A distributor of teaching kits for schools needs a six-legged walking robot kit for pupils of about twelve and up. Over a few lessons each pupil solders the circuit, screws the machine together and watches it walk across a desk or classroom floor. It must turn away from things in its path by itself, without touching them. No computer or programming may be needed. It should look like a creature, and the circuit should stay in view while it runs.

The distributor reorders once a year and handles returns itself, so a pupil's wrong connection must not end in a dead robot.

The maker is a hobby-kit house. Its moulding machines take parts up to about 50 mm. It has packers but no assembly line, so the pupil does all the assembly, with an iron, a screwdriver, pliers, small spanners and a bench vice.

| Target or limit | Value |
|---|---|
| Yearly volume | 20,000 kits |
| Length × width × height, anywhere in the stride | 170 × 145 × 140 mm |
| Mass with batteries | 350 g at most |
| Walking speed, smooth level floor | 70 mm/s at least |
| Supply of the sensing circuit | 9 V |
| Power drawn while walking | 3.2 W at most |
| Walking on one set of batteries | 20 minutes |
| Batteries allowed | IEC 6LR61 (26.5 × 17.5 × 48.5 mm, snaps 12.7 mm apart) and IEC R6 (14.5 × 50.5 mm) |
| Changing batteries | no tools |
| Reversed battery, or plug in a wrong socket | no damage |
| Reaching the circuit's connections | screwdriver and spanner, robot left standing |

---

**What the classroom asks, in numbers**

At the 350 g limit the robot weighs 3.43 N. The hardest moment I allow for is the whole weight on one foot, lifted and dragged at once. The other limits are speed, power and clumsy hands.

**Six feet on two cranks**

Each side gets one motor and one crank with a throw of 8.5 mm. The crank pin carries the middle leg, whose slot slides on a fixed guide screw 31.5 mm above the crank axis. Its foot therefore runs round a loop about 39 mm long and lifts 17 mm. The same pin pushes a beam fore and aft. The beam rocks both end legs 12° each way, and their feet stroke 14 mm against the middle foot. With the sides half a turn apart, one middle foot and the other side's two end feet carry the robot. The head hangs forward, so motors and batteries sit mostly behind the cranks.

| Choice | Taken | Alternative | Why it loses |
|---|---|---|---|
| Drive | a motor each side | one motor for both | cannot turn without a clutch |
| Legs | linkage | a servo in each leg | needs a programmed controller |
| Reduction | face gear and three spur pairs | 60:1 worm | at about 35% efficiency, 1.8 × 60 × 0.35 = 38 mN·m; 62 is asked |
| Supply | one 6LR61, two R6 | six R6 | 46 g more, about 356 g |
| Supply | one 6LR61, two R6 | 6LR61 alone | without a converter the 3 V motors' 1 A costs 9 × 1 = 9 W; 3.2 W is allowed |

**Gearing between 58 and 65 to 1**

- Lifting: the foot moves up to 9.3 mm per radian of crank, so 3.43 × 9.3 = 32 mN·m.
- Dragging: with friction of 0.5 and 8.5 × 83/40 = 17.6 mm per radian, 3.43 × 0.5 × 17.6 = 30 mN·m.
- The two peaks fall at different angles. I add them anyway: 62 mN·m.

A size 130 motor gives 1.8 mN·m at 6,500 rpm. At 60% efficiency it needs at least 58:1. A crank turn carries the robot about 39 + 14 = 53 mm, so 70 mm/s allows at most 82:1, or 82 × 0.8 = 65:1 once fuse and bridge have taken a fifth of the speed. I take 36/10 × (36/14)³ = 61.2:1. With 3 V at the motor that gives 66 mN·m at 106 rpm, and 129 mN·m at stall.

At stall the output gear's teeth carry 129/9 = 14.3 N. Over 3.2 mm of face at module 0.5 that is 14.3/(3.2 × 0.5 × 0.28) = 32 MPa, nearer 40 with the thinned teeth. Acetal yields at about 65 MPa, and walking asks only half of the 40.

**A gearbox that a pupil can build**

One folded steel case holds the motor and both shaft lines, 12.5 mm apart, so the pupil sets no gear centres. The three gears between the motor's pinion and the output gear run free; the output gear is pressed on a 2.2 mm square. The square lies inside the 3 mm shaft's diameter, so the shaft slides in from inboard through every round bore. The nylon crank's own hub runs in the outer wall and a nylon pad lines the inner one. Long hubs on the face gear and the red gear that it drives reach toward the inner wall and keep them upright.

**Leg joints in plywood**

A screw thread would saw into a wooden leg. Each leg joint, bar the one on the crank, therefore has a nylon pad with a sleeve 3.3 mm long through the 3 mm leg, and the screw clamps the sleeve. The leg keeps 0.3 mm of play. At 0.1 N·m over the lock nut's drag, the clamp force is about 0.1/(0.2 × 0.003) = 167 N, or 28 MPa at the sleeve's chamfered tip. Much more crushes it.

**Two supplies and no wrong plug**

The 9 V block feeds the circuit but no motor, at 17 mA. Two R6 cells feed the motors. An infrared emitter and a phototransistor in a black tube look forward. An echo starts a timer that reverses the right motor for 1.5 s, so only one motor needs a reversing bridge. Timer, bridge, diode and trimmer are not in the model yet; the board must still find room for them.

With the switch alone to stop it, a stalled motor would draw 2 A, all its plug is rated for, and up to 2 × 3 = 6 W would heat a small can within a child's reach. So each motor has a resettable fuse in series on the board, which holds 0.75 A and trips at 1.3 A. Walking takes 0.5 A. A stalled motor has 3/2 = 1.5 Ω and still draws 3/(1.5 + 0.23 + 0.06) = 1.7 A through fuse and bridge. The fuse resets once the robot is switched off and it has cooled. At 1.8 mN·m, half the stall torque, the motor takes about 1 A, so fuse and bridge cost it up to 0.3 V. From a no-load speed of about 13,300 rpm at 3 V, that is 1,330 of its 6,500 rpm, a fifth.

Four keyed plugs of different sizes serve two batteries and two motors. The cell holder's ribs stand 0.5 mm proud of each plus contact and keep a cell's flat end off it. A diode blocks a reversed block. The eight leads leave the rear shell under the deck, the batteries' four rise through it, and none goes to a moving leg. A loop under the deck lets the clip follow the block out. That clip must be the type with leads at the middle of its long side.

**A head that is also the window**

The round board stands upright in the seam of a clear ball, parts forward. Both shell halves come off one forming tool and differ only in one port.

**What each piece is made of**

| Pieces | Material | Process | What it asks of the shape |
|---|---|---|---|
| Deck, side plates, legs, beams | plywood, 3 mm | laser, countersinks in the deck, paint | flat outlines; too big for our moulds |
| Gear cases, head brackets | steel DC01, 1 mm | progressive die, zinc | one thickness, bend radii |
| Deck brackets | steel DC01, 1.5 mm | progressive die, zinc | the same |
| Block holder | spring steel, 0.3 mm | die and multi-slide, paint | one strip, wrapped |
| Face, red, green, output gears | acetal | moulded | gates sunk, or facing a groove |
| Motor pinions, cranks, posts, pads, collars | PA6 | moulded | draft on hubs, no side cores |
| Shafts | steel C10C wire | cropped, square extruded | nothing wider than the wire |
| Shells | PETG, 0.5 mm | vacuum formed | 4° draft |
| Board | FR4 | etched | leaded parts, soldered by hand |
| Sensor tube | LDPE | cut from tube | plain ends |

Motors, batteries, clip, cell holder, switch, fuses, connectors and screws are bought. The plugs must come crimped on their leads, as the pupil has no tool for it.

**Building and opening it**

1. Solder the board. Build both gearboxes, folding the case's clips over each motor with pliers.
2. Bolt gearboxes, brackets and battery holders to the deck, then the side plates. Slide in the block.
3. Fit the head with its rear shell, pass the plugs through, connect them and close the front shell.
4. Hang the middle legs, then each beam with its end legs. Add the cells.

For service, two screws free the front shell and open all four sockets.

**Against the brief**

Tired cells may push less than 1.3 A through a stalled motor. Its fuse may then never trip, and up to 1.3² × 1.5 = 2.5 W heats the can until someone switches off. Each can therefore needs a thermal cut-out, which isn't drawn yet. Before release the fuses and cut-outs must be tested together, on fresh and on tired cells, to hold while walking and to trip before the can gets hot enough to burn.

| Target | Verdict |
|---|---|
| 170 × 145 × 140 mm | met: about 151 × 132 × 123 mm, with the body's tilt; the rear legs' horns swing past the tail, and the nose tips up when both middle feet are down |
| 350 g | about 310 g estimated; to be weighed |
| 70 mm/s | 53 × 106/60 = 94 mm/s without slip, and 94 × 0.8 = 75 mm/s behind fuse and bridge; not shown, since at that load each 0.1 V of sag in the cells takes 6 mm/s more; to be worked out for the walking load and tested |
| 9 V sensing supply | met: one 6LR61 |
| 3.2 W | 2 × 0.5 × 3 + 9 × 0.017 = 3.15 W on paper, at an estimated 0.5 A; 0.51 A would miss and call for a thriftier motor; to be measured |
| 20 minutes | takes 0.33 Ah at 1 A from the cells; to be tested |
| Allowed batteries | R6 met: troughs of 14.6 × 55 mm; the block's sleeve is 26.9 × 17.6 mm inside, and must be higher, as paint can fill the spare 0.1 mm |
| No tools for batteries | cells lift out; the block should need a pull of about 10 N, to be tested |
| Turning away untouched | range set by a trimmer; to be tested |
| Wrong connections | met for cells and plugs by ribs and keyed sizes; open for the block until the diode is on the board |
| Reaching the connections | met: screwdriver and spanner undo two screws, robot standing |
| 20,000 a year | dies and moulds suit it; laser time for 11 plates a kit to be confirmed |

Weak spots still open:

- Nothing couples the two sides, so their phase drifts, and unequal strokes make the feet scuff; speed must be measured at every phase.
- It always turns the same way; the distributor must be asked if that will do.
- The face gear can back off and tilt a little, which leaves an estimated contact ratio of 1.2; if teeth skip at stall, its hub needs less play.
- Overtightened leg joints bind; the sleeves should become brass.
- A leg is no handle. If one deck bracket alone takes 5 N outward at a foot, its screw hole section sees 5 × 64/2.1 = 152 MPa, about where soft steel starts to yield. The bracket must go to 2 mm, which brings 86 MPa.

design.py (build123d, millimetres) builds the pieces and their assembly, and ends with product, the parts list, where each made piece names the folder of its shop programs. Its other words: bodies: what moves as one, the first standing still; joins: how the copies of a body hold; joints: a tree, each at 0 in the pose drawn; holds_by: the pair that keeps a setting, or hand, or load; flexible: thin and springy; loops: pins that close a linkage; couples: gears, screws, belts and cables; cables: drawn only; order: each copy with the way it comes from, and how far; show: about six seconds of the product at work; set: formed after fitting; yearly: how many are made in a year; spec: the ratings, loads, sizes and flows of such a product; drives: what moves each axis; balances: it walks, flies, swims or balances. Part 1 of 2:

FILE: design.py
"""Six-legged walking robot kit: a plywood walker with two geared motors and an infrared eye in a clear head."""
import math

from build123d import *


# The head points to -y; side -1 is the robot's right, side 1 its left.
# Plates are drawn flat, x forward and y up.
RIGHT, LEFT = SIDES = (-1, 1)
ON_BASE = (Align.CENTER, Align.CENTER, Align.MIN)
UNDER_BASE = (Align.CENTER, Align.CENTER, Align.MAX)

PLY = 3
PLAY = 0.1  # on each face of a gear or crank
LEG_PLAY = 0.15  # on each face of a leg, set by the sleeve that it turns on
ROOM = 0.3  # between a stamping and what it holds

# Fasteners
M3_HOLE = 3.2
M2_HOLE, M2_CLOSE_HOLE = 2.4, 2.2
SUNK_D, SUNK_L = 3.8, 8  # ISO 7046 M2, flush under the batteries
WASHER_T = 0.5
WASHER_D, WASHER_BORE = 10, 3.2
SMALL_WASHER_D, SMALL_WASHER_BORE = 6, 2.6
NYLON_D, NYLON_T = 9, 0.8
LOCK_NUT_AF, LOCK_NUT_HEX = 5.5, 2.4  # ISO 10511 M3
PAD_D, PAD_BORE, PAD_T = 8, 3.15, 1.8
SLEEVE_D, SLEEVE_HOLE, SLEEVE_L = 4.4, 4.7, PLY + 2 * LEG_PLAY  # a leg turns on its pad's sleeve; the lock nut is only run up to that, 0.1 N m over its own drag
POST_D, POST_L, POST_FLANGE_D, POST_FLANGE_T, SPIGOT_L = 4.8, 6, 9, 1, 2.4
BOSS_D, BOSS_HOLE = 6.6, 6.9  # the middle leg turns on the crank's boss

# Linkage
PIVOT_Y, PIVOT_Z = 43, 34
ROCKER = 41  # from an end leg's pivot to its beam joint
GUIDE_Z = 73.5
THROW = 8.5
CRANK_ANGLE = {RIGHT: 5, LEFT: 85}  # forward of top
SIDE_X = 48  # inner face of a side plate
LEG_X = SIDE_X + PLY + PAD_T + LEG_PLAY
BEAM_X = LEG_X + PLY + LEG_PLAY + PAD_T

# Legs
LEG_W = 14
MIDDLE_FOOT = 43  # below the crank pin
KNEE_FRONT, KNEE_FRONT_SPAN = 12.5, 20
KNEE_REAR, KNEE_REAR_SPAN = 9.3, 10.5
HORN_ROOT, HORN_SHOULDER, HORN_SHOULDER_R = 46.5, 51, 7
HORN_TIP, HORN_TIP_R = (-11.3, 56.5), 2.3
SLOT_SPARE = 0.5

# Beam
BEAM_END_R = 7
BEAM_NOTCH = (-5, -11.5)
BEAM_ARMPIT = -24.5
BEAM_SLOT_W, BEAM_SLOT_TOP, BEAM_SLOT_BOTTOM = 5, -18.5, -42

# Side plates
SIDE_HALF, SIDE_TOP, SIDE_CORNER_R = 48, 69.5, 4
HUMP_HALF, HUMP_TOP = 21.5, 82
LUG_ROOT, LUG_ROOT_R = 30, 3  # the lugs widen toward the deck
ARCH_HALF, ARCH_TOP = 9, 56.5  # clears the crank

# Deck
DECK_Z = 53  # underside
DECK_TOP = DECK_Z + PLY
TAIL_Y, TAIL_CORNER_Y = 62.5, 51
JAW_SHOULDER_Y, JAW_TIP, JAW_TIP_R = -50.5, (29, -63), 2.5
NECK_R = 32  # room for the head
SEAM_NOTCH_X, SEAM_NOTCH_W = 34.5, 3
CRANK_NOTCH_X, CRANK_NOTCH_W = 41, 12
LEAD_HOLE, LEAD_HOLE_D = (2.5, -6), 10  # passes the batteries' plugs

# Brackets
STEEL_T = 1
BRACKET_T, BRACKET_R = 1.5, 0.8
BRACKET_W, BRACKET_UP, BRACKET_FOOT = 8, 12, 10
BRACKET_UP_HOLE, BRACKET_FOOT_HOLE = 8, 6.5
BRACKET_CORNER_R = 0.8
REAR_BRACKET_Y = 43.5
FRONT_BRACKET_Y = -15
HEAD_BRACKET_LEG, HEAD_BRACKET_HOLES, HEAD_BRACKET_STEP, HEAD_BRACKET_LEG_H = 27.5, (7.5, 24), 3.5, 9  # along the side plate
HEAD_BRACKET_SHOULDER, TONGUE_W = 37, 7
HEAD_BRACKET_RELIEF = 44.5  # outboard of this step it is level with the side plate, and the front beam joint's nut passes over it
SIDE_SCREW_Z = 59.5  # of the head brackets

# Head
HEAD_Y, HEAD_Z = -SIDE_HALF, 69
HEAD_R, SHELL_T, RIM_R = 34, 0.5, 35.5
SHELL_DRAFT = 4
EAR_X, EAR_W, EAR_SCREW_X, EAR_R = 45.8, 14, 41.5, 3
HOOD_W, HOOD_H = 9, 4.5  # lets the switch lever out
PORT, PORT_D = (11, -19.5), 7  # for the trimmer
LEAD_PORT, LEAD_PORT_D = (0, -21), 11  # in the rear shell
SHELL_LIFT = 30  # the front shell comes off forward, rising at this angle over the deck's horns

# Board; x and y as seen from the front
BOARD_R, BOARD_T = 32, 1.6
BOARD_SCREW_X = 27
BOARD_HOLE, BOARD_HOLE_D = (-14, 8), 10  # passes the plugs
EYE, EMITTER = (1.5, -19.5), (-6.5, -19.5)
OPTO_D, OPTO_H, OPTO_PITCH, LEAD_D = 5, 8.6, 2.54, 0.9
FUSES, FUSE_BODY, FUSE_PITCH = ((17, 8), (17, -8)), (6.9, 3.1, 11.4), 5.1  # one for each motor; a tripped fuse is hot, so they stand clear of the shell and of each other
TUBE_D, TUBE_WALL, TUBE_L = 6.5, 0.8, 14
SWITCH_AT, SWITCH_BODY = (0, -26.5), (12, 6, 6)
SWITCH_PITCH, SWITCH_TRAVEL, LEVER = (3, 2.5), 3, (3, 9, 2.5)
# Each supply and each motor has a keyed plug of its own size, so no two can change places: ways, pitch, socket, height with plug, pin, hole
JST_XH = 2, 2.5, (7.4, 5.75, 7), 9.8, 0.64, 1
JST_PH = 2, 2, (5.9, 4.5, 6), 8, 0.5, 0.75
JST_PH3 = 3, 2, (7.9, 4.5, 6), 8, 0.5, 0.75  # the middle way is empty, so a two-way plug closes no circuit in it
JST_ZH = 2, 1.5, (4.5, 3.5, 4.5), 5.6, 0.5, 0.73
SOCKET_WALL, SOCKET_FLOOR, SOCKET_OFFSET = 0.55, 1.2, 0.5
SOCKETS = {  # series, place, angle
    "3 V": (JST_XH, (-14, -18), 180), "9 V": (JST_ZH, (3.5, 26), 0),
    "right motor": (JST_PH, (-25, -9.5), 90), "left motor": (JST_PH3, (-5, 26), 180),
}

# Gearbox; u runs outboard from the middle of the case
CASE_X, CASE_W, CASE_H, CASE_FRONT = 24, 30, 17.5, -10.5
CASE_WALL_END, CASE_WIDE_END, CASE_END = 22, 33, 58
CASE_R, CASE_CORNER_R = 0.5, 1
CASE_SCREWS = ((0, -6.5), (10.5, 25.5))  # u, y
KEY_U, KEY_W, KEY_H, KEY_SLOT = 8, 5, 2.5, (5.2, 3)  # two tabs locate the case in the deck
KEY_Y = CASE_FRONT - 2 * CASE_R - STEEL_T / 2
MOTOR_D, MOTOR_FLATS, MOTOR_L, MOTOR_CAP = 20, 15, 25, 5  # size 130
MOTOR_BOSS_D, MOTOR_BOSS_H, MOTOR_SHAFT_D, MOTOR_SHAFT_L = 6, 1.6, 2, 8
MOTOR_TAB, MOTOR_TAB_L = 5.5, 3
MOTOR_Y = 28.5  # front of the can
SHAFT_DROP = STEEL_T + MOTOR_D / 2
SHAFT_Z = DECK_Z - SHAFT_DROP
FORK_W, FORK_H, STOP_W, STOP_H, LANCE_GAP = 11, 13, 6, 4.5, 1.2  # locate the motor
CLIP_Y, CLIP_W, CLIP_H, CLIP_ANGLE, CLIP_TIP = 42, 8, 17.85, 42, 3  # tips are folded over the motor with pliers
LAY_D, LAY_L, OUTPUT_D, OUTPUT_L, SHAFT_CHAMFER = 2, 40, 3, 52, 0.3
SQUARE, SQUARE_R, SQUARE_POINT = 2.2, 0.3, 0.6  # the output shaft's end drives gear and crank
RUN_FIT, WALL_FIT = 0.15, 0.1  # in nylon or acetal, and of the lay shaft in the case
PRESS_FIT, SMALL_CHAMFER = 0.05, 0.2
COLLAR_D, COLLAR_L = 5.6, 4.8
MODULE, PRESSURE_ANGLE, TOOTH_THINNING = 0.5, 20, 0.08
MOTOR_TEETH, PINION_TEETH, WHEEL_TEETH = 10, 14, 36
LAY_Y = MODULE * (PINION_TEETH + WHEEL_TEETH) / 2
WHEEL_T, OUTPUT_WHEEL_T, MOTOR_PINION_L = 2, 3.2, 5
CROWN_IN, CROWN_OUT, CROWN_TIP_U, CROWN_ROOT_U, CROWN_BACK_U = 8.6, 9.6, 2.05, 3.25, 4.35
FACE_HUB_D, RED_HUB_D, RED_HUB_DRAFT = 4.6, 5.2, 0.6  # long hubs reach the inner wall and keep these gears upright and in mesh
BEARING_L, HUB_RELIEF = 16, 0.2  # their bores bear over this length and open toward the hub's end
GATE_D, GATE_SINK = 1, 0.6  # the gears' gates, and the room for a vestige of 0.5
END_GATE_R, GATE_GROOVE = 2.45, (3.6, 6.4)  # face and red gear are gated on the pinion's end, which faces a ring groove in the next wheel
WEB_GATE_R, GATE_POCKET_D = 5.5, 2.4  # green and output gear are gated in a pocket of the wheel, outside the pinion that bears there
THRUST_PLAY, HUB_PLAY = 0.05, 0.15  # outboard, where the motor's pinion pushes the face gear, and inboard
RED_U, GREEN_U, OUTPUT_U = 4.75, 7.4, 10  # inboard faces
WALL_U = CASE_W / 2 - STEEL_T
HUB_D, CRANK_EYE_D, CRANK_T, DRAFT = 6.4, 8.8, 2, 1
CRANK_X = LEG_X - LEG_PLAY  # outer face
HUB_L = CRANK_X - CASE_X - CASE_W / 2 - PLAY
JOURNAL_L = STEEL_T + 2 * PLAY  # the crank runs in the outer wall and stops on the output gear
SQUARE_L = CRANK_X - CASE_X - OUTPUT_U  # the output gear stops on its shoulder

# Batteries and holders
BLOCK_X, BLOCK_REAR = 24.5, 35.5
BLOCK_W, BLOCK_T, BLOCK_CASE, BLOCK_L, SNAP_PITCH = 26, 17, 46, 48.5, 12.7  # IEC 6LR61
SNAP_L, SNAP_W = 4.5, 13  # the clip on its terminals; its leads leave the lower long side and pass the sleeve under it
HOLDER_T, HOLDER_R, HOLDER_W, COVER_REAR, STRAP_W, STRAP_R, TONGUE_END = 0.3, 1.8, 27.5, 16, 12, 1.2, 46
COVER_FRONT, LIP_H, FLOOR_EDGE = -10, 9, 11.5
SIDE_FOOT, SIDE_FOOT_H, SIDE_FOOT_END, FRONT_TAB_W = 8.5, 6, 23.5, 7
HOLDER_SCREWS = ((5, -19), (19, 20))
HOLDER_H = BLOCK_T + 2 * ROOM + 2 * HOLDER_T  # the thickest IEC 6LR61 is 17.5
STRAP_ROOT, STRAP_FREE = 17, 3  # the strap is bent further by this angle and presses with 2 N
CATCH_L, CATCH_ANGLE, LEAD_IN_L = 2.2, 45, 3.6  # a 10 N pull draws the battery out rearward, and the turned-up tip lets it in
TRAY_AT, TRAY_L, TRAY_W, TRAY_H, TRAY_WALL, TRAY_SIDE_H = (-21, 16), 58, 31.5, 15.5, 1.2, 11.3
TROUGH_D, TRAY_HOLE_PITCH = 14.6, 19
CELL_D, CELL_L, CELL_PITCH = 14.3, 50.3, 15  # IEC R6
CELL_Z = TRAY_WALL + CELL_D / 2
EYELET_D, EYELET_RIM_D, EYELET_RIM_T, STUD_D, STUD_T, TAG_D, TAG_T = 3, 4.4, 0.3, 5, 0.6, 5.5, 0.3
RIB_GAP, RIB_W, RIB_PROUD = 6, 1.5, 0.5  # two ribs stand proud of each plus contact: an IEC R6 cell's pip passes between them, its flat end does not
WIRE_D, WIRE_BEND, BUNDLE_R = 1.1, 3.6, 2.2


def tangent_point(point, centre, radius, turn):
    """Where a line from the point touches the circle; turn 1 or -1 picks the side."""
    away = Vector(point) - Vector(centre)
    return Vector(centre) + away.normalized().rotate(Axis.Z, turn * math.degrees(math.acos(radius / away.length))) * radius


def bent_section(points, thickness, radius):
    """The section of a bent strip, from the corners of its middle line."""
    with BuildSketch() as section:
        with BuildLine():
            FilletPolyline(*points, radius=radius + thickness / 2)
        trace(line_width=thickness)
    return section.sketch


# ---------------------------------------------------------------- plywood

def leg_outline(foot):
    half = LEG_W / 2
    ankle = half - foot
    shoulder, root = (half, HORN_SHOULDER), (-half, HORN_ROOT)
    over, under = tangent_point(shoulder, HORN_TIP, HORN_TIP_R, 1), tangent_point(root, HORN_TIP, HORN_TIP_R, -1)
    with BuildSketch() as outline:
        with BuildLine():
            ThreePointArc((-half, ankle), (0, -foot), (half, ankle))
            Line((half, ankle), (half, -KNEE_FRONT_SPAN))
            ThreePointArc((half, -KNEE_FRONT_SPAN), (KNEE_FRONT, 0), (half, KNEE_FRONT_SPAN))
            FilletPolyline((half, KNEE_FRONT_SPAN), shoulder, over, radius=HORN_SHOULDER_R)
            TangentArc(over, under, tangent=over - Vector(shoulder))
            Polyline(under, root, (-half, KNEE_REAR_SPAN))
            ThreePointArc((-half, KNEE_REAR_SPAN), (-KNEE_REAR, 0), (-half, -KNEE_REAR_SPAN))
            Line((-half, -KNEE_REAR_SPAN), (-half, ankle))
        make_face()
    return outline.sketch


def make_end_leg():
    with BuildPart() as leg:
        extrude(leg_outline(PIVOT_Z), PLY, dir=(0, 0, 1))
        with Locations((0, 0), (0, ROCKER)):
            Hole(SLEEVE_HOLE / 2)
    return leg.part


def make_middle_leg():
    with BuildPart() as leg:
        extrude(leg_outline(MIDDLE_FOOT), PLY, dir=(0, 0, 1))
        Hole(BOSS_HOLE / 2)
        with BuildSketch():
            with Locations((0, GUIDE_Z - SHAFT_Z)):
                SlotCenterToCenter(2 * (THROW + SLOT_SPARE), SLEEVE_HOLE, rotation=90)
        extrude(amount=PLY, mode=Mode.SUBTRACT)
    return leg.part


def make_beam():
    rear, front, heel, armpit = Vector(-PIVOT_Y, 0), Vector(PIVOT_Y, 0), Vector(0, BEAM_SLOT_BOTTOM), Vector(BEAM_END_R, BEAM_ARMPIT)
    outward = (heel - rear).normalized().rotate(Axis.Z, -90) * BEAM_END_R
    over_rear, over_front = tangent_point(BEAM_NOTCH, rear, BEAM_END_R, 1), tangent_point(BEAM_NOTCH, front, BEAM_END_R, -1)
    under_front = tangent_point(armpit, front, BEAM_END_R, 1)
    with BuildPart() as beam:
        with BuildSketch():
            with BuildLine():
                Line(rear + outward, heel + outward)
                TangentArc(heel + outward, (BEAM_END_R, BEAM_SLOT_BOTTOM), tangent=heel - rear)
                Polyline((BEAM_END_R, BEAM_SLOT_BOTTOM), armpit, under_front)
                TangentArc(under_front, over_front, tangent=under_front - armpit)
                Polyline(over_front, BEAM_NOTCH, over_rear)
                TangentArc(over_rear, rear + outward, tangent=over_rear - Vector(BEAM_NOTCH))
            make_face()
            with Locations((0, (BEAM_SLOT_TOP + BEAM_SLOT_BOTTOM) / 2)):
                SlotCenterToCenter(BEAM_SLOT_TOP - BEAM_SLOT_BOTTOM, BEAM_SLOT_W, rotation=90, mode=Mode.SUBTRACT)
        extrude(amount=PLY)
        with Locations(rear, front):
            Hole(M3_HOLE / 2)
    return beam.part


def make_side_plate():
    lug_r = SIDE_HALF - PIVOT_Y
    lug_in = tangent_point((LUG_ROOT, DECK_Z), (PIVOT_Y, PIVOT_Z), lug_r, 1)
    with BuildPart() as plate:
        with BuildSketch():
            with BuildLine():
                ThreePointArc((-HUMP_HALF, SIDE_TOP), (0, HUMP_TOP), (HUMP_HALF, SIDE_TOP))
                ThreePointArc((-ARCH_HALF, DECK_Z), (0, ARCH_TOP), (ARCH_HALF, DECK_Z))
                for end in (-1, 1):
                    FilletPolyline((end * HUMP_HALF, SIDE_TOP), (end * SIDE_HALF, SIDE_TOP), (end * SIDE_HALF, PIVOT_Z), radius=SIDE_CORNER_R)
                    TangentArc((end * SIDE_HALF, PIVOT_Z), (end * lug_in.X, lug_in.Y), tangent=(0, -1))
                    FilletPolyline((end * lug_in.X, lug_in.Y), (end * LUG_ROOT, DECK_Z), (end * ARCH_HALF, DECK_Z), radius=LUG_ROOT_R)
            make_face()
        extrude(amount=PLY)
        with Locations((-PIVOT_Y, PIVOT_Z), (PIVOT_Y, PIVOT_Z), (0, GUIDE_Z)):
            Hole(M3_HOLE / 2)
        with Locations(*[(-y, z) for y, z in side_screws]):
            Hole(M2_HOLE / 2)
    return plate.part


def make_deck():
    jaw_x = SIDE_X + PLY
    with BuildPart() as deck:
        with BuildSketch() as outline:
            with BuildLine():
                ThreePointArc((-SIDE_X, TAIL_CORNER_Y), (0, TAIL_Y), (SIDE_X, TAIL_CORNER_Y))
                for side in SIDES:
                    Polyline((side * SIDE_X, TAIL_CORNER_Y), (side * SIDE_X, HEAD_Y), (side * jaw_x, HEAD_Y), (side * jaw_x, JAW_SHOULDER_Y), (side * JAW_TIP[0], JAW_TIP[1]),
                             (side * SEAM_NOTCH_X, HEAD_Y - SEAM_NOTCH_W / 2), (0, HEAD_Y))
            make_face()
            with Locations((0, HEAD_Y)):
                Circle(NECK_R, mode=Mode.SUBTRACT)
            fillet(outline.vertices().group_by(Axis.Y)[0], JAW_TIP_R)
            with Locations((0, HEAD_Y)):
                Rectangle(2 * SEAM_NOTCH_X, SEAM_NOTCH_W, mode=Mode.SUBTRACT)
            with Locations((-SIDE_X, 0), (SIDE_X, 0)):
                Rectangle(2 * (SIDE_X - CRANK_NOTCH_X), CRANK_NOTCH_W, mode=Mode.SUBTRACT)
            with Locations(*[(side * CASE_X + u, KEY_Y) for side in SIDES for u in (-KEY_U, KEY_U)]):
                Rectangle(*KEY_SLOT, mode=Mode.SUBTRACT)
        extrude(amount=PLY)
        with Locations(LEAD_HOLE):
            Hole(LEAD_HOLE_D / 2)
        with Locations(*bracket_screws, *holder_screws, *tray_screws):
            Hole(M2_HOLE / 2)
        with Locations(*[(*at, PLY) for at in case_screws]):
            CounterSinkHole(M2_CLOSE_HOLE / 2, SUNK_D / 2, counter_sink_angle=90)
    return deck.part


# ---------------------------------------------------------------- stampings

def make_deck_bracket():
    """The foot lies along x, the upright stands along z."""
    mid = BRACKET_T / 2
    with BuildPart() as bracket:
        extrude(Plane.XZ * bent_section([(BRACKET_FOOT, mid), (mid, mid), (mid, BRACKET_UP)], BRACKET_T, BRACKET_R), BRACKET_W / 2, both=True)
        fillet(bracket.edges().filter_by(Axis.Z).group_by(Axis.X)[-1] + bracket.edges().filter_by(Axis.X).group_by(Axis.Z)[-1], BRACKET_CORNER_R)
        with Locations((BRACKET_FOOT_HOLE, 0, 0), Location((0, 0, BRACKET_UP_HOLE), (0, 90, 0))):
            Hole(M2_HOLE / 2)
    return bracket.part


def head_bracket(side):
    """Drawn about the middle of the head: a plate in the seam, a tongue for the board, a leg along the side plate."""
    low = DECK_TOP - HEAD_Z
    height = TONGUE_W / 2 - low
    tip, corner = BOARD_SCREW_X - TONGUE_W / 2, SIDE_X - STEEL_T / 2
    with BuildPart() as bracket:
        section = bent_section([(side * tip, 0), (side * corner, 0), (side * corner, HEAD_BRACKET_LEG)], STEEL_T, BRACKET_R)
        extrude(Plane.XY.offset(low) * section, height, dir=(0, 0, 1))
        with Locations((0, 0, -TONGUE_W / 2)):
            Box(2 * HEAD_BRACKET_SHOULDER, 2 * STEEL_T, height, align=UNDER_BASE, mode=Mode.SUBTRACT)
        with Locations((0, HEAD_BRACKET_STEP, low + HEAD_BRACKET_LEG_H)):
            Box(2 * SIDE_X, HEAD_BRACKET_LEG, height, align=(Align.CENTER, Align.MIN, Align.MIN), mode=Mode.SUBTRACT)
        with Locations((side * SIDE_X, 0, SIDE_TOP - HEAD_Z)):
            Box(2 * (SIDE_X - HEAD_BRACKET_RELIEF), 2 * HEAD_BRACKET_LEG, height, align=ON_BASE, mode=Mode.SUBTRACT)
        fillet(bracket.edges().filter_by(Axis.Y).filter_by(lambda e: abs(e.center().X) < corner - STEEL_T) + bracket.edges().filter_by(Axis.X).filter_by(lambda e: e.center().Y > STEEL_T + BRACKET_R), BRACKET_CORNER_R)
        with Locations(*[Location((side * x, 0, 0), (90, 0, 0)) for x in (BOARD_SCREW_X, EAR_SCREW_X)], *[Location((0, y, SIDE_SCREW_Z - HEAD_Z), (0, 90, 0)) for y in HEAD_BRACKET_HOLES]):
            Cylinder(M2_HOLE / 2, 2 * SIDE_X, mode=Mode.SUBTRACT)
    return bracket.part


def make_right_head_bracket():
    return head_bracket(RIGHT)


def make_left_head_bracket():
    return head_bracket(LEFT)


def clip_line(folded):
    """Middle line of one motor clip: up the motor's flat and, once folded, in over its can."""
    foot, knee = Vector(MOTOR_FLATS / 2 + STEEL_T / 2, STEEL_T / 2), Vector(MOTOR_FLATS / 2 + STEEL_T / 2, CLIP_H)
    return [foot, knee, knee + Vector(0, CLIP_TIP).rotate(Axis.Z, CLIP_ANGLE)] if folded else [foot, knee + Vector(0, CLIP_TIP)]


def lance_length(height):
    """Flat length of a tab of that height, from the start of its bend."""
    return height - CASE_R - STEEL_T + math.pi / 2 * (CASE_R + 0.4 * STEEL_T)


def stamped_case(folded):
    """The base lies on z = 0 and goes against the deck; walls, clips and tabs stand along z."""
    mid = STEEL_T / 2
    wall, wide, neck = CASE_W / 2 - mid, WALL_U - CASE_R, MOTOR_FLATS / 2 - CASE_R
    with BuildPart() as case:
        with BuildSketch() as base:
            with Locations((0, CASE_FRONT)):
                Rectangle(2 * wide, CASE_WIDE_END - CASE_FRONT, align=(Align.CENTER, Align.MIN))
                Rectangle(2 * neck, CASE_END - CASE_FRONT, align=(Align.CENTER, Align.MIN))
            fillet(base.vertices().filter_by(lambda v: v.Y > 0), CASE_CORNER_R)
        extrude(amount=STEEL_T)
        walls = bent_section([(-wall, CASE_H), (-wall, mid), (wall, mid), (wall, CASE_H)], STEEL_T, CASE_R)
        extrude(Plane.XZ.offset(-CASE_FRONT) * walls, CASE_WALL_END - CASE_FRONT, dir=(0, 1, 0))
        fillet(case.edges().filter_by(Axis.X).group_by(Axis.Z)[-1], CASE_CORNER_R)
        clips = bent_section([(-p.X, p.Y) for p in clip_line(folded)[::-1]] + [(p.X, p.Y) for p in clip_line(folded)], STEEL_T, CASE_R)
        extrude(Plane.XZ.offset(-CLIP_Y) * clips, CLIP_W / 2, both=True)
        for root, width, height in lances:  # tabs cut from the base stop the motor at both ends
            with Locations((0, root)):
                Box(width + 2 * LANCE_GAP, lance_length(height) + LANCE_GAP, STEEL_T, align=(Align.CENTER, Align.MAX, Align.MIN), mode=Mode.SUBTRACT)
            tab = root - CASE_R - mid
            extrude(Plane.YZ * bent_section([(root + mid, mid), (tab, mid), (tab, height)], STEEL_T, CASE_R), width / 2, both=True)
        with BuildSketch(Plane.XZ.offset(-MOTOR_Y)):  # seat of the motor's boss
            with Locations((0, (SHAFT_DROP + FORK_H) / 2)):
                SlotCenterToCenter(FORK_H - SHAFT_DROP, MOTOR_BOSS_D + 2 * PLAY, rotation=90)
        extrude(amount=STEEL_T, mode=Mode.SUBTRACT)
        for u in (-KEY_U, KEY_U):
            extrude(Plane.YZ.offset(u) * bent_section([(CASE_FRONT + mid, mid), (KEY_Y, mid), (KEY_Y, -KEY_H)], STEEL_T, CASE_R), KEY_W / 2, both=True)
        for y, diameter in wall_holes:
            with Locations(Location((0, y, SHAFT_DROP), (0, 90, 0))):
                Cylinder(diameter / 2, CASE_W, mode=Mode.SUBTRACT)
        with Locations(*case_holes):
            Hole(M2_CLOSE_HOLE / 2)
    return case.part


def make_gear_case():
    return stamped_case(folded=True)


def strap_line():
    """Middle line of the holder's top, as (y, z): front stop, cover, sprung strap, catch and lead-in."""
    mid = HOLDER_T / 2
    front, top = BLOCK_REAR - BLOCK_CASE - SNAP_L - mid, HOLDER_H - mid
    knee = Vector(BLOCK_REAR - ROOM, HOLDER_T + BLOCK_T + mid)
    catch = knee + Vector(CATCH_L, 0).rotate(Axis.Z, -CATCH_ANGLE)
    return [Vector(front, HOLDER_H - LIP_H), Vector(front, top), Vector(STRAP_ROOT, top), knee, catch, catch + Vector(LEAD_IN_L, 0).rotate(Axis.Z, CATCH_ANGLE)]


def make_block_holder():
    """A sleeve of spring steel that the 9 V battery slides into from behind, drawn standing on the deck, x = 0 on the battery's middle."""
    mid = HOLDER_T / 2
    wall, top, toe = HOLDER_W / 2 - mid, HOLDER_H - mid, HOLDER_W / 2 + SIDE_FOOT
    with BuildPart() as holder:
        sleeve = bent_section([(FLOOR_EDGE, mid), (-wall, mid), (-wall, top), (wall, top), (wall, mid), (toe, mid)], HOLDER_T, HOLDER_R)
        extrude(Plane.XZ.offset(-COVER_FRONT) * sleeve, COVER_REAR - COVER_FRONT, dir=(0, 1, 0))
        foot = bent_section([(wall, SIDE_FOOT_H), (wall, mid), (toe, mid)], HOLDER_T, HOLDER_R)
        extrude(Plane.XZ.offset(-COVER_REAR) * foot, SIDE_FOOT_END - COVER_REAR, dir=(0, 1, 0))
        extrude(Plane.YZ * bent_section([(p.X, p.Y) for p in strap_line()], HOLDER_T, STRAP_R), STRAP_W / 2, both=True)
        with BuildSketch():  # the floor's tongue leads the battery in; a tab takes the front screw
            with Locations((0, COVER_REAR)):
                Rectangle(STRAP_W, TONGUE_END - COVER_REAR, align=(Align.CENTER, Align.MIN))
            with Locations((HOLDER_SCREWS[0][0], COVER_FRONT)):
                Rectangle(FRONT_TAB_W, COVER_FRONT - HOLDER_SCREWS[0][1] + FRONT_TAB_W / 2, align=(Align.CENTER, Align.MAX))
        extrude(amount=HOLDER_T)
        with Locations(*HOLDER_SCREWS):
            Cylinder(M2_HOLE / 2, 3 * HOLDER_T, mode=Mode.SUBTRACT)
    return holder.part


# ---------------------------------------------------------------- mouldings

def spur_outline(teeth):
    """Involute teeth, the first on +x."""
    pitch = MODULE * teeth / 2
    base, tip, root = pitch * math.cos(math.radians(PRESSURE_ANGLE)), pitch + MODULE, pitch - 1.25 * MODULE
    involute = lambda r: math.tan(a := math.acos(min(base / r, 1))) - a
    half = lambda r: math.degrees((math.pi * MODULE / 2 - TOOTH_THINNING) / 2 / pitch + involute(pitch) - involute(r))
    at = lambda r, angle: Vector(r, 0).rotate(Axis.Z, angle)
    start, step = max(base, root), 360 / teeth
    with BuildLine() as tooth:
        for flank in (-1, 1):
            ThreePointArc(*[at(r, flank * half(r)) for r in (start, (start + tip) / 2, tip)])
            if root < start:
                Line(at(root, flank * half(root)), at(start, flank * half(start)))
        ThreePointArc(at(tip, -half(tip)), at(tip, 0), at(tip, half(tip)))
        ThreePointArc(at(root, half(root)), at(root, step / 2), at(root, step - half(root)))
    return Face(Wire([edge.rotate(Axis.Z, k * step) for k in range(teeth) for edge in tooth.edges()]))


def drafted_hub(diameter, length, draft=DRAFT):
    """A hub on z = 0 that narrows upward."""
    with BuildPart() as hub:
        Cone(diameter / 2, diameter / 2 - length * math.tan(math.radians(draft)), length, align=ON_BASE)
    return hub.part


def lead_in(part, bore):
    """The two mouths of the bore on the z axis."""
    rims = part.edges().filter_by(GeomType.CIRCLE).filter_by(lambda e: abs(e.radius - bore / 2) < 1e-4 and math.hypot(e.arc_center.X, e.arc_center.Y) < 1e-4)
    return rims.group_by(Axis.Z)[0] + rims.group_by(Axis.Z)[-1]


def long_bore(gear, bore):
    """What the shaft's way takes from a long-hubbed gear: a lead-in at the top, the bearing, then a taper down to the hub's end."""
    low, high, r = gear.bounding_box().min.Z, gear.bounding_box().max.Z, bore / 2
    with BuildPart() as way:
        with BuildSketch(Plane.XZ):
            Polygon((0, low), (r + HUB_RELIEF, low), (r, high - BEARING_L), (r, high - SHAFT_CHAMFER), (r + SHAFT_CHAMFER, high), (0, high), align=None)
        revolve(axis=Axis.Z)
    return way.part


def gate_room():
    """What a wheel's inboard face, on z = 0, gives up: a ring groove for its neighbour's gate and a pocket for its own."""
    with BuildPart() as room:
        with BuildSketch():
            Circle(GATE_GROOVE[1] / 2)
            Circle(GATE_GROOVE[0] / 2, mode=Mode.SUBTRACT)
            with Locations((WEB_GATE_R, 0)):
                Circle(GATE_POCKET_D / 2)
        extrude(amount=GATE_SINK)
    return room.part


def square_bore(length):
    """What a press fit on the output shaft's square takes away, from z = 0, with a lead-in at both mouths."""
    side = SQUARE - PRESS_FIT
    with BuildPart() as bore:
        for z, grown in ((0, SMALL_CHAMFER), (SMALL_CHAMFER, 0), (length - SMALL_CHAMFER, 0), (length, SMALL_CHAMFER)):
            with BuildSketch(Plane.XY.offset(z)):
                RectangleRounded(side + 2 * grown, side + 2 * grown, SQUARE_R + grown)
        loft(ruled=True)
    return bore.part


def make_motor_pinion():
    with BuildPart() as pinion:
        extrude(spur_outline(MOTOR_TEETH), MOTOR_PINION_L, dir=(0, 0, 1))
        Hole((MOTOR_SHAFT_D - PRESS_FIT) / 2)
        chamfer(lead_in(pinion, MOTOR_SHAFT_D - PRESS_FIT), SHAFT_CHAMFER)
    return pinion.part


def crown_tooth_section(radius):
    """A face gear's flank is steep at the inside and leans more toward the rim."""
    pitch_u = MODULE * MOTOR_TEETH / 2
    slope = math.tan(math.radians(14 + 13 * (radius - CROWN_IN) / (CROWN_OUT - CROWN_IN)))
    half = lambda u: math.pi * MODULE / 4 - TOOTH_THINNING + (u - pitch_u) * slope
    with BuildSketch(Plane.YZ.offset(radius)) as section:
        Polygon(*[(flank * half(u), u - CROWN_ROOT_U) for flank, u in ((-1, CROWN_TIP_U), (1, CROWN_TIP_U), (1, CROWN_ROOT_U), (-1, CROWN_ROOT_U))], align=None)
    return section.sketch


def make_face_gear():
    """The web stands on z = 0; crown teeth and hub point down, the pinion up."""
    with BuildPart() as tooth:
        loft([crown_tooth_section(CROWN_IN), crown_tooth_section(CROWN_OUT - PLAY)], ruled=True)
    with BuildPart() as gear:
        Cylinder(CROWN_OUT, CROWN_BACK_U - CROWN_ROOT_U, align=ON_BASE)
        with PolarLocations(0, WHEEL_TEETH):
            add(tooth.part)
        extrude(spur_outline(PINION_TEETH), GREEN_U - THRUST_PLAY - CROWN_ROOT_U, dir=(0, 0, 1))
        add(drafted_hub(FACE_HUB_D, CROWN_ROOT_U + WALL_U - HUB_PLAY), rotation=(180, 0, 0))
        add(long_bore(gear.part, LAY_D + RUN_FIT), mode=Mode.SUBTRACT)
    return gear.part


def wheel_and_pinion(length):
    with BuildPart() as gear:
        extrude(spur_outline(WHEEL_TEETH), WHEEL_T, dir=(0, 0, 1))
        extrude(spur_outline(PINION_TEETH), length, dir=(0, 0, 1))
    return gear.part


def make_red_gear():
    with BuildPart() as gear:
        add(wheel_and_pinion(OUTPUT_U - PLAY - RED_U))
        add(drafted_hub(RED_HUB_D, RED_U + WALL_U - PAD_T - HUB_PLAY, RED_HUB_DRAFT), rotation=(180, 0, 0))
        add(long_bore(gear.part, OUTPUT_D + RUN_FIT), mode=Mode.SUBTRACT)
    return gear.part


def make_green_gear():
    with BuildPart() as gear:
        add(wheel_and_pinion(WALL_U - THRUST_PLAY - GREEN_U))
        Hole((LAY_D + RUN_FIT) / 2)
        chamfer(lead_in(gear, LAY_D + RUN_FIT), SHAFT_CHAMFER)
        add(gate_room(), mode=Mode.SUBTRACT)
    return gear.part


def make_output_gear():
    length = WALL_U - PLAY - OUTPUT_U
    with BuildPart() as gear:
        extrude(spur_outline(WHEEL_TEETH), OUTPUT_WHEEL_T, dir=(0, 0, 1))
        add(drafted_hub(HUB_D, length))
        add(square_bore(length), mode=Mode.SUBTRACT)
        add(gate_room(), mode=Mode.SUBTRACT)
    return gear.part


def make_crank():
    """N-shaped: the web's outer face lies on z = 0, the hub reaches in through the gear case's wall, the boss on +x out through the middle leg."""
    with BuildPart() as crank:
        with BuildSketch():
            with Locations((THROW / 2, 0)):
                SlotCenterToCenter(THROW, CRANK_EYE_D)
        extrude(amount=CRANK_T)
        add(drafted_hub(HUB_D, HUB_L))
        with Locations((0, 0, HUB_L)):
            Cylinder(SLEEVE_D / 2, JOURNAL_L, align=ON_BASE)
        add(square_bore(HUB_L + JOURNAL_L), mode=Mode.SUBTRACT)
        with Locations((THROW, 0, CRANK_T)):
            add(drafted_hub(CRANK_EYE_D - 2 * PLAY, LOCK_NUT_HEX))
        with BuildSketch(Plane.XY.offset(CRANK_T)):  # this pocket holds the crank pin's nut
            with Locations((THROW, 0)):
                RegularPolygon((LOCK_NUT_AF - PRESS_FIT) / 2, 6, major_radius=False)
        extrude(amount=LOCK_NUT_HEX, mode=Mode.SUBTRACT)
        with Locations((THROW, 0)):
            add(drafted_hub(BOSS_D, SLEEVE_L), rotation=(180, 0, 0))
            Hole(PAD_BORE / 2)
        with Locations((THROW, 0, -SLEEVE_L)):  # seat of the post's spigot
            Cylinder((SLEEVE_D + RUN_FIT) / 2, SPIGOT_L + 2 * PLAY, align=ON_BASE, mode=Mode.SUBTRACT)
        chamfer(crank.edges().group_by(Axis.Z)[0], SMALL_CHAMFER)
    return crank.part


def make_collar():
    with BuildPart() as collar:
        add(drafted_hub(COLLAR_D, COLLAR_L))
        Hole((LAY_D - PRESS_FIT) / 2)
        chamfer(lead_in(collar, LAY_D - PRESS_FIT), SHAFT_CHAMFER)
    return collar.part


def make_post():
    """It plugs into the crank's boss and runs in the beam's slot; its flange keeps the middle leg on the crank."""
    with BuildPart() as post:
        Cylinder(POST_FLANGE_D / 2, POST_FLANGE_T, align=ON_BASE)
        add(drafted_hub(POST_D, POST_L))
        Cylinder(SLEEVE_D / 2, SPIGOT_L, align=UNDER_BASE)
        chamfer(post.edges().sort_by(Axis.Z)[0], SMALL_CHAMFER)
        Hole(PAD_BORE / 2)
        chamfer(lead_in(post, PAD_BORE)[-1], SMALL_CHAMFER)
    return post.part


def ring(diameter, bore, length):
    with BuildPart() as piece:
        Cylinder(diameter / 2, length, align=ON_BASE)
        Hole(bore / 2)
    return piece.part


def make_pad():
    """A flanged bush: one in each leg joint, and one in each gear case's inner wall."""
    with BuildPart() as pad:
        Cylinder(PAD_D / 2, PAD_T, align=ON_BASE)
        Cylinder(SLEEVE_D / 2, PAD_T + SLEEVE_L, align=ON_BASE)
        chamfer(pad.edges().sort_by(Axis.Z)[-1], PLAY)
        Hole(PAD_BORE / 2)
        chamfer(lead_in(pad, PAD_BORE)[0], SHAFT_CHAMFER)
    return pad.part


# ---------------------------------------------------------------- shafts

def make_lay_shaft():
    with BuildPart() as rod:
        Cylinder(LAY_D / 2, LAY_L, align=ON_BASE)
        chamfer(rod.edges().filter_by(GeomType.CIRCLE), SHAFT_CHAMFER)
    return rod.part


def make_output_shaft():
    """The square end stands on z = 0. It lies inside the wire's diameter, so it passes every bearing."""
    with BuildPart() as rod:
        Cylinder(OUTPUT_D / 2, OUTPUT_L, align=ON_BASE)
        chamfer(rod.edges().sort_by(Axis.Z)[0], SQUARE_POINT)
        chamfer(rod.edges().sort_by(Axis.Z)[-1], SHAFT_CHAMFER)
        with BuildSketch():
            Circle(OUTPUT_D)
            RectangleRounded(SQUARE, SQUARE, SQUARE_R, mode=Mode.SUBTRACT)
        extrude(amount=SQUARE_L, mode=Mode.SUBTRACT)
    return rod.part


# ---------------------------------------------------------------- head

def shell_form(skin, reach=SIDE_X + 4, depth=1):
    """The shape that the shell is drawn over, grown by skin: dome, bracket seats and switch hood on a base."""
    radius = HEAD_R - SHELL_T + skin
    skirt = Vector(radius, 0).rotate(Axis.Z, SHELL_DRAFT)
    with BuildPart() as form:
        with BuildSketch(Plane.XZ):
            with BuildLine():
                Polyline((0, radius), (0, 0), (radius / math.cos(math.radians(SHELL_DRAFT)), 0), skirt)
                RadiusArc(skirt, (0, radius), -radius)
            make_face()
        revolve(axis=Axis.Z)
        with Locations((0, 0, skin)):
            Box(2 * reach, 2 * reach, depth + skin, align=UNDER_BASE)
        with BuildSketch(Plane.YZ.offset(-reach)):
            with Locations((0, skin)):
                Trapezoid(EAR_W + 8 + skin, STEEL_T / 2, 45, align=(Align.CENTER, Align.MIN))
        extrude(amount=2 * reach)
        with BuildSketch(Plane.XZ):
            hood = Trapezoid(HOOD_W + 2 + 2 * skin, HOOD_H + skin, 80, align=(Align.CENTER, Align.MIN))
            fillet(hood.vertices().group_by(Axis.Y)[-1], 1 + skin)
        extrude(amount=reach)
    return form.part


def shell_outline():
    with BuildSketch() as outline:
        Circle(RIM_R)
        Rectangle(2 * EAR_X, EAR_W)
        fillet(outline.vertices().filter_by(lambda v: abs(v.Y) > 1), EAR_R)
    return outline.sketch


def head_shell(port, port_d):
    """Both halves come off one tool; the seam lies on z = 0."""
    with BuildPart() as shell:
        add(shell_form(SHELL_T))
        add(shell_form(0), mode=Mode.SUBTRACT)
        extrude(shell_outline(), HEAD_R + 1, mode=Mode.INTERSECT)
        with Locations((-EAR_SCREW_X, 0), (EAR_SCREW_X, 0)):
            Hole(M2_HOLE / 2)
        with Locations(port):
            Hole(port_d / 2)
    return shell.part


def make_head_shell():
    return head_shell(PORT, PORT_D)


def make_rear_head_shell():
    return head_shell(LEAD_PORT, LEAD_PORT_D)


def socket_pins(name):
    """On the board, from plus to minus."""
    (ways, pitch, *_), at, angle = SOCKETS[name]
    return [Vector(at) + Vector((way - (ways - 1) / 2) * pitch, 0).rotate(Axis.Z, angle) for way in range(ways)]


def make_board():
    with BuildPart() as board:
        Cylinder(BOARD_R, BOARD_T, align=ON_BASE)
        with Locations((-BOARD_SCREW_X, 0), (BOARD_SCREW_X, 0)):
            Hole(M2_HOLE / 2)
        with Locations(BOARD_HOLE):
            Hole(BOARD_HOLE_D / 2)
        for name, (series, _, _) in SOCKETS.items():
            with Locations(*socket_pins(name)):
                Hole(series[-1] / 2)
        with Locations(*FUSES):
            with GridLocations(FUSE_PITCH, 0, 2, 1):
                Hole(LEAD_D / 2)
        with Locations(EYE, EMITTER):
            with GridLocations(OPTO_PITCH, 0, 2, 1):
                Hole(LEAD_D / 2)
        with Locations(SWITCH_AT):
            with GridLocations(*SWITCH_PITCH, 3, 2):
                Hole(LEAD_D / 2)
    return board.part


def make_sensor_tube():
    return ring(TUBE_D, TUBE_D - 2 * TUBE_WALL, TUBE_L)


# ---------------------------------------------------------------- bought parts

def cross_recess(width):
    with BuildSketch() as recess:
        Rectangle(width, width / 4)
        Rectangle(width / 4, width)
    return recess.sketch


def pan_screw(head_d, head_h, thread, length):
    with BuildPart() as screw:
        Cylinder(head_d / 2, head_h, align=ON_BASE)
        fillet(screw.edges().sort_by(Axis.Z)[-1], head_h * 0.55)
        Cylinder(thread / 2, length, align=UNDER_BASE)
        chamfer(screw.edges().sort_by(Axis.Z)[0], thread * 0.12)
        extrude(Plane.XY.offset(head_h) * cross_recess(head_d * 0.55), -head_h * 0.6, mode=Mode.SUBTRACT)
    return screw.part


def make_joint_screw():
    return pan_screw(5.6, 2.4, 3, 14)


def make_crank_pin():
    return pan_screw(5.6, 2.4, 3, 18)


def make_m2_screw():
    return pan_screw(4, 1.6, 2, 10)


def make_countersunk_screw():
    with BuildPart() as screw:
        Cone(1, SUNK_D / 2, SUNK_D / 2 - 1, align=UNDER_BASE)
        Cylinder(1, SUNK_L, align=UNDER_BASE)
        chamfer(screw.edges().sort_by(Axis.Z)[0], 0.24)
        extrude(cross_recess(1.9), -0.7, mode=Mode.SUBTRACT)
    return screw.part


def hex_nut(flats, height, thread, collar=0.0):
    with BuildPart() as nut:
        with BuildSketch():
            RegularPolygon(flats / 2, 6, major_radius=False)
        extrude(amount=height)
        with BuildSketch(Plane.XZ):  # corners turned off
            Polygon((0, 0), (flats / 2, 0), (flats * 0.6, flats * 0.07), (flats * 0.6, height - flats * 0.07), (flats / 2, height), (0, height), align=None)
        revolve(axis=Axis.Z, mode=Mode.INTERSECT)
        if collar:
            Cylinder(flats / 2 - 0.15, height + collar, align=ON_BASE)
            fillet(nut.edges().sort_by(Axis.Z)[-1], 0.6)
            with Locations((0, 0, height + collar)):  # the nylon ring lies under the rolled rim
                Cylinder(thread / 2 + 0.4, 0.3, align=UNDER_BASE, mode=Mode.SUBTRACT)
        Hole(thread / 2)
    return nut.part


def make_lock_nut():
    return hex_nut(LOCK_NUT_AF, LOCK_NUT_HEX, 3, collar=1.6)


def make_m2_nut():
    return hex_nut(4, 1.6, 2)


def make_large_washer():
    return ring(WASHER_D, WASHER_BORE, WASHER_T)


def make_small_washer():
    return ring(SMALL_WASHER_D, SMALL_WASHER_BORE, WASHER_T)


def make_nylon_washer():
    return ring(NYLON_D, WASHER_BORE, NYLON_T)


def make_motor():
    """The shaft points to +z; the flats face x."""
    with BuildPart() as motor:
        for top, length, shrink in ((0, MOTOR_L - MOTOR_CAP, 0), (MOTOR_CAP - MOTOR_L, MOTOR_CAP, 1)):
            with BuildSketch(Plane.XY.offset(top)):
                Circle((MOTOR_D - shrink) / 2)
                Rectangle(MOTOR_FLATS - shrink, MOTOR_D, mode=Mode.INTERSECT)
            extrude(amount=-length)
        fillet(motor.faces().sort_by(Axis.Z)[-1].edges(), 0.9)
        Cylinder(MOTOR_BOSS_D / 2, MOTOR_BOSS_H, align=ON_BASE)
        Cylinder(MOTOR_SHAFT_D / 2 + 0.02, MOTOR_L / 2, mode=Mode.SUBTRACT)
        with Locations((0, 0, -MOTOR_L)):
            Cylinder(MOTOR_BOSS_D / 2, MOTOR_BOSS_H, align=UNDER_BASE)
            with GridLocations(0, 2 * MOTOR_TAB, 1, 2):
                Box(2, 0.4, MOTOR_TAB_L, align=UNDER_BASE)
    return motor.part


def make_motor_shaft():
    with BuildPart() as rod:
        with Locations((0, 0, MOTOR_SHAFT_L)):
            Cylinder(MOTOR_SHAFT_D / 2, MOTOR_SHAFT_L + MOTOR_L / 4 - PLAY, align=UNDER_BASE)
        chamfer(rod.edges().sort_by(Axis.Z)[-1], 0.2)
    return rod.part


def make_block_battery():
    """It stands on z = 0, its snaps on top."""
    with BuildPart() as battery:
        Box(BLOCK_W, BLOCK_T, BLOCK_CASE, align=ON_BASE)
        fillet(battery.edges().filter_by(Axis.Z), 2.5)
        chamfer(battery.edges().group_by(Axis.Z)[0] + battery.edges().group_by(Axis.Z)[-1], 0.5)
        for side, radius in zip(SIDES, (4.2, 2.9)):
            with Locations((side * SNAP_PITCH / 2, 0)):
                Cylinder(radius, BLOCK_L, align=ON_BASE)
    return battery.part


def make_battery_clip():
    with BuildPart() as clip:
        with BuildSketch():
            SlotOverall(BLOCK_W, SNAP_W)
        extrude(amount=SNAP_L)
        fillet(clip.edges().group_by(Axis.Z)[-1], 1.2)
        for side, radius in zip(SIDES, (4.2, 2.9)):
            with Locations((side * SNAP_PITCH / 2, 0)):
                Cylinder(radius, BLOCK_L - BLOCK_CASE, align=ON_BASE, mode=Mode.SUBTRACT)
    return clip.part


def make_cell():
    with BuildPart() as cell:
        Cylinder(CELL_D / 2, CELL_L - 1.2, align=ON_BASE)
        chamfer(cell.edges().filter_by(GeomType.CIRCLE), 0.45)
        Cylinder(2.55, CELL_L, align=ON_BASE)
    return cell.part


def make_cell_tray():
    """An open holder for two AA cells, which lie along y. A cell that is put in the wrong way round makes no contact."""
    with BuildPart() as tray:
        with BuildSketch(Plane.XZ) as end:
            Rectangle(TRAY_W, TRAY_H, align=(Align.CENTER, Align.MIN))
            fillet(end.vertices().group_by(Axis.Y)[-1], 7)
            fillet(end.vertices().group_by(Axis.Y)[0], 2)
        extrude(amount=TRAY_L / 2, both=True)
        with BuildSketch(Plane.XZ):  # the troughs reach past the cells' middle and clip them in
            with Locations(*[(side * CELL_PITCH / 2, TRAY_WALL + TROUGH_D / 2) for side in SIDES]):
                Circle(TROUGH_D / 2)
            with Locations((0, TRAY_SIDE_H)):
                Rectangle(TRAY_W, TRAY_H, align=(Align.CENTER, Align.MIN))
        extrude(amount=TRAY_L / 2 - TRAY_WALL, both=True, mode=Mode.SUBTRACT)
        with Locations(*[(side * CELL_PITCH / 2, side * (TRAY_L / 2 - TRAY_WALL - (STUD_T + RIB_PROUD) / 2)) for side in SIDES]):
            with GridLocations(RIB_GAP + RIB_W, 0, 2, 1):
                Box(RIB_W, STUD_T + RIB_PROUD, TRAY_SIDE_H, align=ON_BASE)
        with Locations((0, 0, TRAY_WALL)):
            Box(CELL_PITCH + SUNK_D + 1, TRAY_L / 2, TRAY_SIDE_H / 3, align=ON_BASE, mode=Mode.SUBTRACT)
            Box(CELL_PITCH - 2, TRAY_L / 2, TRAY_H, align=ON_BASE, mode=Mode.SUBTRACT)
            with GridLocations(CELL_PITCH, TRAY_HOLE_PITCH, 2, 2):
                CounterSinkHole(M2_CLOSE_HOLE / 2, SUNK_D / 2, counter_sink_angle=90)
        with Locations(*[Location((side * CELL_PITCH / 2, 0, CELL_Z), (90, 0, 0)) for side in SIDES]):
            Cylinder(EYELET_D / 2, TRAY_L, mode=Mode.SUBTRACT)
    return tray.part


def eyelet(diameter, height):
    """A contact plate riveted through the tray's end wall, which lies under z = 0."""
    with BuildPart() as rivet:
        Cylinder(diameter / 2, height, align=ON_BASE)
        Cylinder(EYELET_D / 2, TRAY_WALL + TAG_T, align=UNDER_BASE)
        with Locations((0, 0, -TRAY_WALL - TAG_T)):
            Cylinder(EYELET_RIM_D / 2, EYELET_RIM_T, align=UNDER_BASE)
    return rivet.part


def make_tray_stud():
    """The plus contact."""
    return eyelet(STUD_D, STUD_T)


def make_tray_spring():
    """The minus contact, as pressed by its cell."""
    length, wire = TRAY_L - 2 * TRAY_WALL - CELL_L - STUD_T, 0.6
    with BuildPart() as spring:
        add(eyelet(10, 0.4))
        with BuildLine():
            coil = Helix((length - wire) / 4, length - wire, 4.6, center=(0, 0, 0.33), cone_angle=-18)
        with BuildSketch(Plane(coil @ 0, z_dir=coil % 0)):
            Circle(wire / 2)
        sweep(path=coil, is_frenet=True)
    return spring.part


def make_tray_tag():
    """A lead is soldered here."""
    return ring(TAG_D, EYELET_D, TAG_T)


def make_tray_link():
    """Joins the two cells in series at the rear."""
    with BuildPart() as link:
        with BuildSketch():
            SlotCenterToCenter(CELL_PITCH, TAG_D)
        extrude(amount=TAG_T)
        with GridLocations(CELL_PITCH, 0, 2, 1):
            Hole(EYELET_D / 2)
    return link.part

def make_opto():
    """A 5 mm infrared emitter or phototransistor; its rim seats on the board."""
    with BuildPart() as lamp:
        Cylinder(OPTO_D / 2, OPTO_H, align=ON_BASE)
        fillet(lamp.edges().sort_by(Axis.Z)[-1], OPTO_D / 2 - PLAY)
        Cylinder(2.9, 1, align=ON_BASE)
        with GridLocations(OPTO_PITCH, 0, 2, 1):
            Box(0.5, 0.5, BOARD_T + 1, align=UNDER_BASE)
    return lamp.part


def make_fuse():
    """A resettable fuse that stands on the board."""
    with BuildPart() as fuse:
        Box(*FUSE_BODY, align=ON_BASE)
        fillet(fuse.edges().filter_by(Axis.Y).group_by(Axis.Z)[-1], 3)
        with GridLocations(FUSE_PITCH, 0, 2, 1):
            Box(0.5, 0.5, BOARD_T + 1, align=UNDER_BASE)
    return fuse.part


def make_switch_body():
    with BuildPart() as body:
        Box(*SWITCH_BODY, align=ON_BASE)
        with Locations((0, -SWITCH_BODY[1] / 2, SWITCH_BODY[2] / 2)):
            Box(LEVER[0] + SWITCH_TRAVEL, 4, LEVER[2] + 2 * PLAY, mode=Mode.SUBTRACT)
        with GridLocations(*SWITCH_PITCH, 3, 2):
            Box(0.6, 0.4, BOARD_T + 1, align=UNDER_BASE)
    return body.part


def make_switch_lever():
    with BuildPart() as lever:
        with Locations((-SWITCH_TRAVEL / 2, 2 - PLAY - SWITCH_BODY[1] / 2, SWITCH_BODY[2] / 2)):
            Box(LEVER[0], LEVER[1] + 2, LEVER[2], align=(Align.CENTER, Align.MAX, Align.CENTER))
    return lever.part


def socket(series):
    """A header that stands on z = 0; a slot in one wall takes the plug's key."""
    ways, pitch, (width, depth, height), _, pin_d, _ = series
    with BuildPart() as header:
        with Locations((0, -SOCKET_OFFSET)):
            Box(width, depth, height, align=ON_BASE)
        with Locations((0, -SOCKET_OFFSET, SOCKET_FLOOR)):
            Box(width - 2 * SOCKET_WALL, depth - 2 * SOCKET_WALL, height, align=ON_BASE, mode=Mode.SUBTRACT)
            Box((ways - 1) * pitch, depth, height, align=(Align.CENTER, Align.MIN, Align.MIN), mode=Mode.SUBTRACT)
        with Locations((0, 0, -BOARD_T - 1)):
            with GridLocations(pitch, 0, ways, 1):
                Cylinder(pin_d / 2, BOARD_T + height, align=ON_BASE)
    return header.part


def plug(series):
    """Drawn as it sits in its socket."""
    ways, pitch, (width, depth, height), top, pin_d, _ = series
    with BuildPart() as housing:
        with Locations((0, -SOCKET_OFFSET, SOCKET_FLOOR)):
            Box(width - 2 * SOCKET_WALL - PLAY, depth - 2 * SOCKET_WALL - PLAY, top - SOCKET_FLOOR, align=ON_BASE)
            chamfer(housing.edges().group_by(Axis.Z)[0], SHAFT_CHAMFER)
            Box((ways - 1) * pitch - PLAY, depth / 2, top - SOCKET_FLOOR, align=(Align.CENTER, Align.MIN, Align.MIN))
        with GridLocations(pitch, 0, ways, 1):
            Cylinder(pin_d / 2, height - 0.5, align=ON_BASE, mode=Mode.SUBTRACT)
    return housing.part


def make_cell_socket():
    return socket(JST_XH)


def make_cell_plug():
    return plug(JST_XH)


def make_motor_socket():
    return socket(JST_PH)


def make_motor_plug():
    return plug(JST_PH)


def make_left_motor_socket():
    return socket(JST_PH3)


def make_left_motor_plug():
    return plug(JST_PH3)


def make_block_socket():
    return socket(JST_ZH)


def make_block_plug():
    return plug(JST_ZH)


# ---------------------------------------------------------------- places

bracket_places = [(side, y) for side in SIDES for y in (REAR_BRACKET_Y, FRONT_BRACKET_Y)]
side_screws = [(y, DECK_TOP + BRACKET_UP_HOLE) for y in (REAR_BRACKET_Y, FRONT_BRACKET_Y)] + [(HEAD_Y + y, SIDE_SCREW_Z) for y in HEAD_BRACKET_HOLES]
bracket_screws = [(side * (SIDE_X - BRACKET_FOOT_HOLE), y) for side, y in bracket_places]
case_screws = [(side * (CASE_X + u), y) for side in SIDES for u, y in CASE_SCREWS]
holder_screws = [(BLOCK_X + x, y) for x, y in HOLDER_SCREWS]
tray_screws = [(TRAY_AT[0] + CELL_PITCH / 2, TRAY_AT[1] + end * TRAY_HOLE_PITCH / 2) for end in (-1, 1)]  # through the deck and the right gear case
case_holes = sorted({(side * u, y) for side in SIDES for u, y in (*CASE_SCREWS, *[(CASE_X + x, y) for x, y in tray_screws])})
wall_holes = [(0, SLEEVE_D + RUN_FIT), (LAY_Y, LAY_D + WALL_FIT)]  # y, diameter
lances = [(MOTOR_Y + CASE_R, FORK_W, FORK_H), (MOTOR_Y + MOTOR_L + ROOM + STEEL_T + CASE_R, STOP_W, STOP_H)]  # y of the bend's start, width, height

# The linkage of each side, worked out from its crank angle; points are (y, z)
pin = {s: (-THROW * math.sin(math.radians(a)), SHAFT_Z + THROW * math.cos(math.radians(a))) for s, a in CRANK_ANGLE.items()}
leg_lean = {s: math.degrees(math.asin(-pin[s][0] / ROCKER)) for s in SIDES}
middle_lean = {s: math.degrees(math.atan2(pin[s][0], GUIDE_Z - pin[s][1])) for s in SIDES}
beam_z = {s: PIVOT_Z + ROCKER * math.cos(math.radians(leg_lean[s])) for s in SIDES}
ENDS = (PIVOT_Y, -PIVOT_Y)  # rear, front
body_joints = [(s, y, z) for s in SIDES for y, z in ((PIVOT_Y, PIVOT_Z), (-PIVOT_Y, PIVOT_Z), (0, GUIDE_Z))]
beam_joints = [(s, y + pin[s][0], beam_z[s]) for s in SIDES for y in ENDS]
joint_stacks = [(s, SIDE_X, y, z) for s, y, z in body_joints] + [(s, LEG_X - LEG_PLAY, y, z) for s, y, z in beam_joints]
STACK = PLY + PAD_T + SLEEVE_L  # between the washers of a joint; the screw clamps the pad to the side plate or the beam

# Gear phases, from +y toward +z, so that each tooth stands in its mate's gap
crank_phase = {s: 90 + CRANK_ANGLE[s] for s in SIDES}
green_phase = {s: 180 + (180 - crank_phase[s] * WHEEL_TEETH) / PINION_TEETH for s in SIDES}
red_phase = {s: (180 - (green_phase[s] - 180) * WHEEL_TEETH) / PINION_TEETH for s in SIDES}
face_phase = {s: 180 + (180 - red_phase[s] * WHEEL_TEETH) / PINION_TEETH for s in SIDES}
motor_phase = {s: (180 + face_phase[s] * WHEEL_TEETH) / MOTOR_TEETH for s in SIDES}

BOARD_Y = HEAD_Y + STEEL_T / 2  # the side with the parts
FACING_FRONT, FACING_REAR = Rot(90, 0, 0), Rot(0, 0, 180) * Rot(90, 0, 0)


def upright(side, inner_x, y, z, lean=0):
    """A plate on that side, its top leaning forward by lean."""
    return Location(Plane((side * (inner_x + PLY / 2) + PLY / 2, y, z), x_dir=(0, -1, 0), z_dir=(-1, 0, 0))) * Rot(0, 0, -lean)


def outward(side, x, y, z, phase=0, way=1):
    """On an axis across the body, z pointing outboard (way 1) or inboard (way -1)."""
    return Location(Plane((side * x, y, z), x_dir=Vector(0, 1, 0).rotate(Axis.X, phase), z_dir=(side * way, 0, 0)))


def inward(side, x, y, z, phase=0):
    return outward(side, x, y, z, phase, -1)


def on_board(x, y, height=0):
    return Pos(x, BOARD_Y - height, HEAD_Z + y) * FACING_FRONT


def at_socket(name):
    _, at, angle = SOCKETS[name]
    return on_board(*at) * Rot(0, 0, angle)


def in_tray(side, end, inset=0):
    """At one end of a cell's bay, z pointing into the tray."""
    return Pos(TRAY_AT[0] + side * CELL_PITCH / 2, TRAY_AT[1] + end * (TRAY_L / 2 - TRAY_WALL - inset), DECK_TOP + CELL_Z) * Rot(end * 90, 0, 0)


if __name__ == "__main__":
    end_leg, middle_leg, beam, side_plate = make_end_leg(), make_middle_leg(), make_beam(), make_side_plate()
    deck_bracket, gear_case = make_deck_bracket(), make_gear_case()
    motor, motor_shaft, motor_pinion, lay_shaft, output_shaft = make_motor(), make_motor_shaft(), make_motor_pinion(), make_lay_shaft(), make_output_shaft()
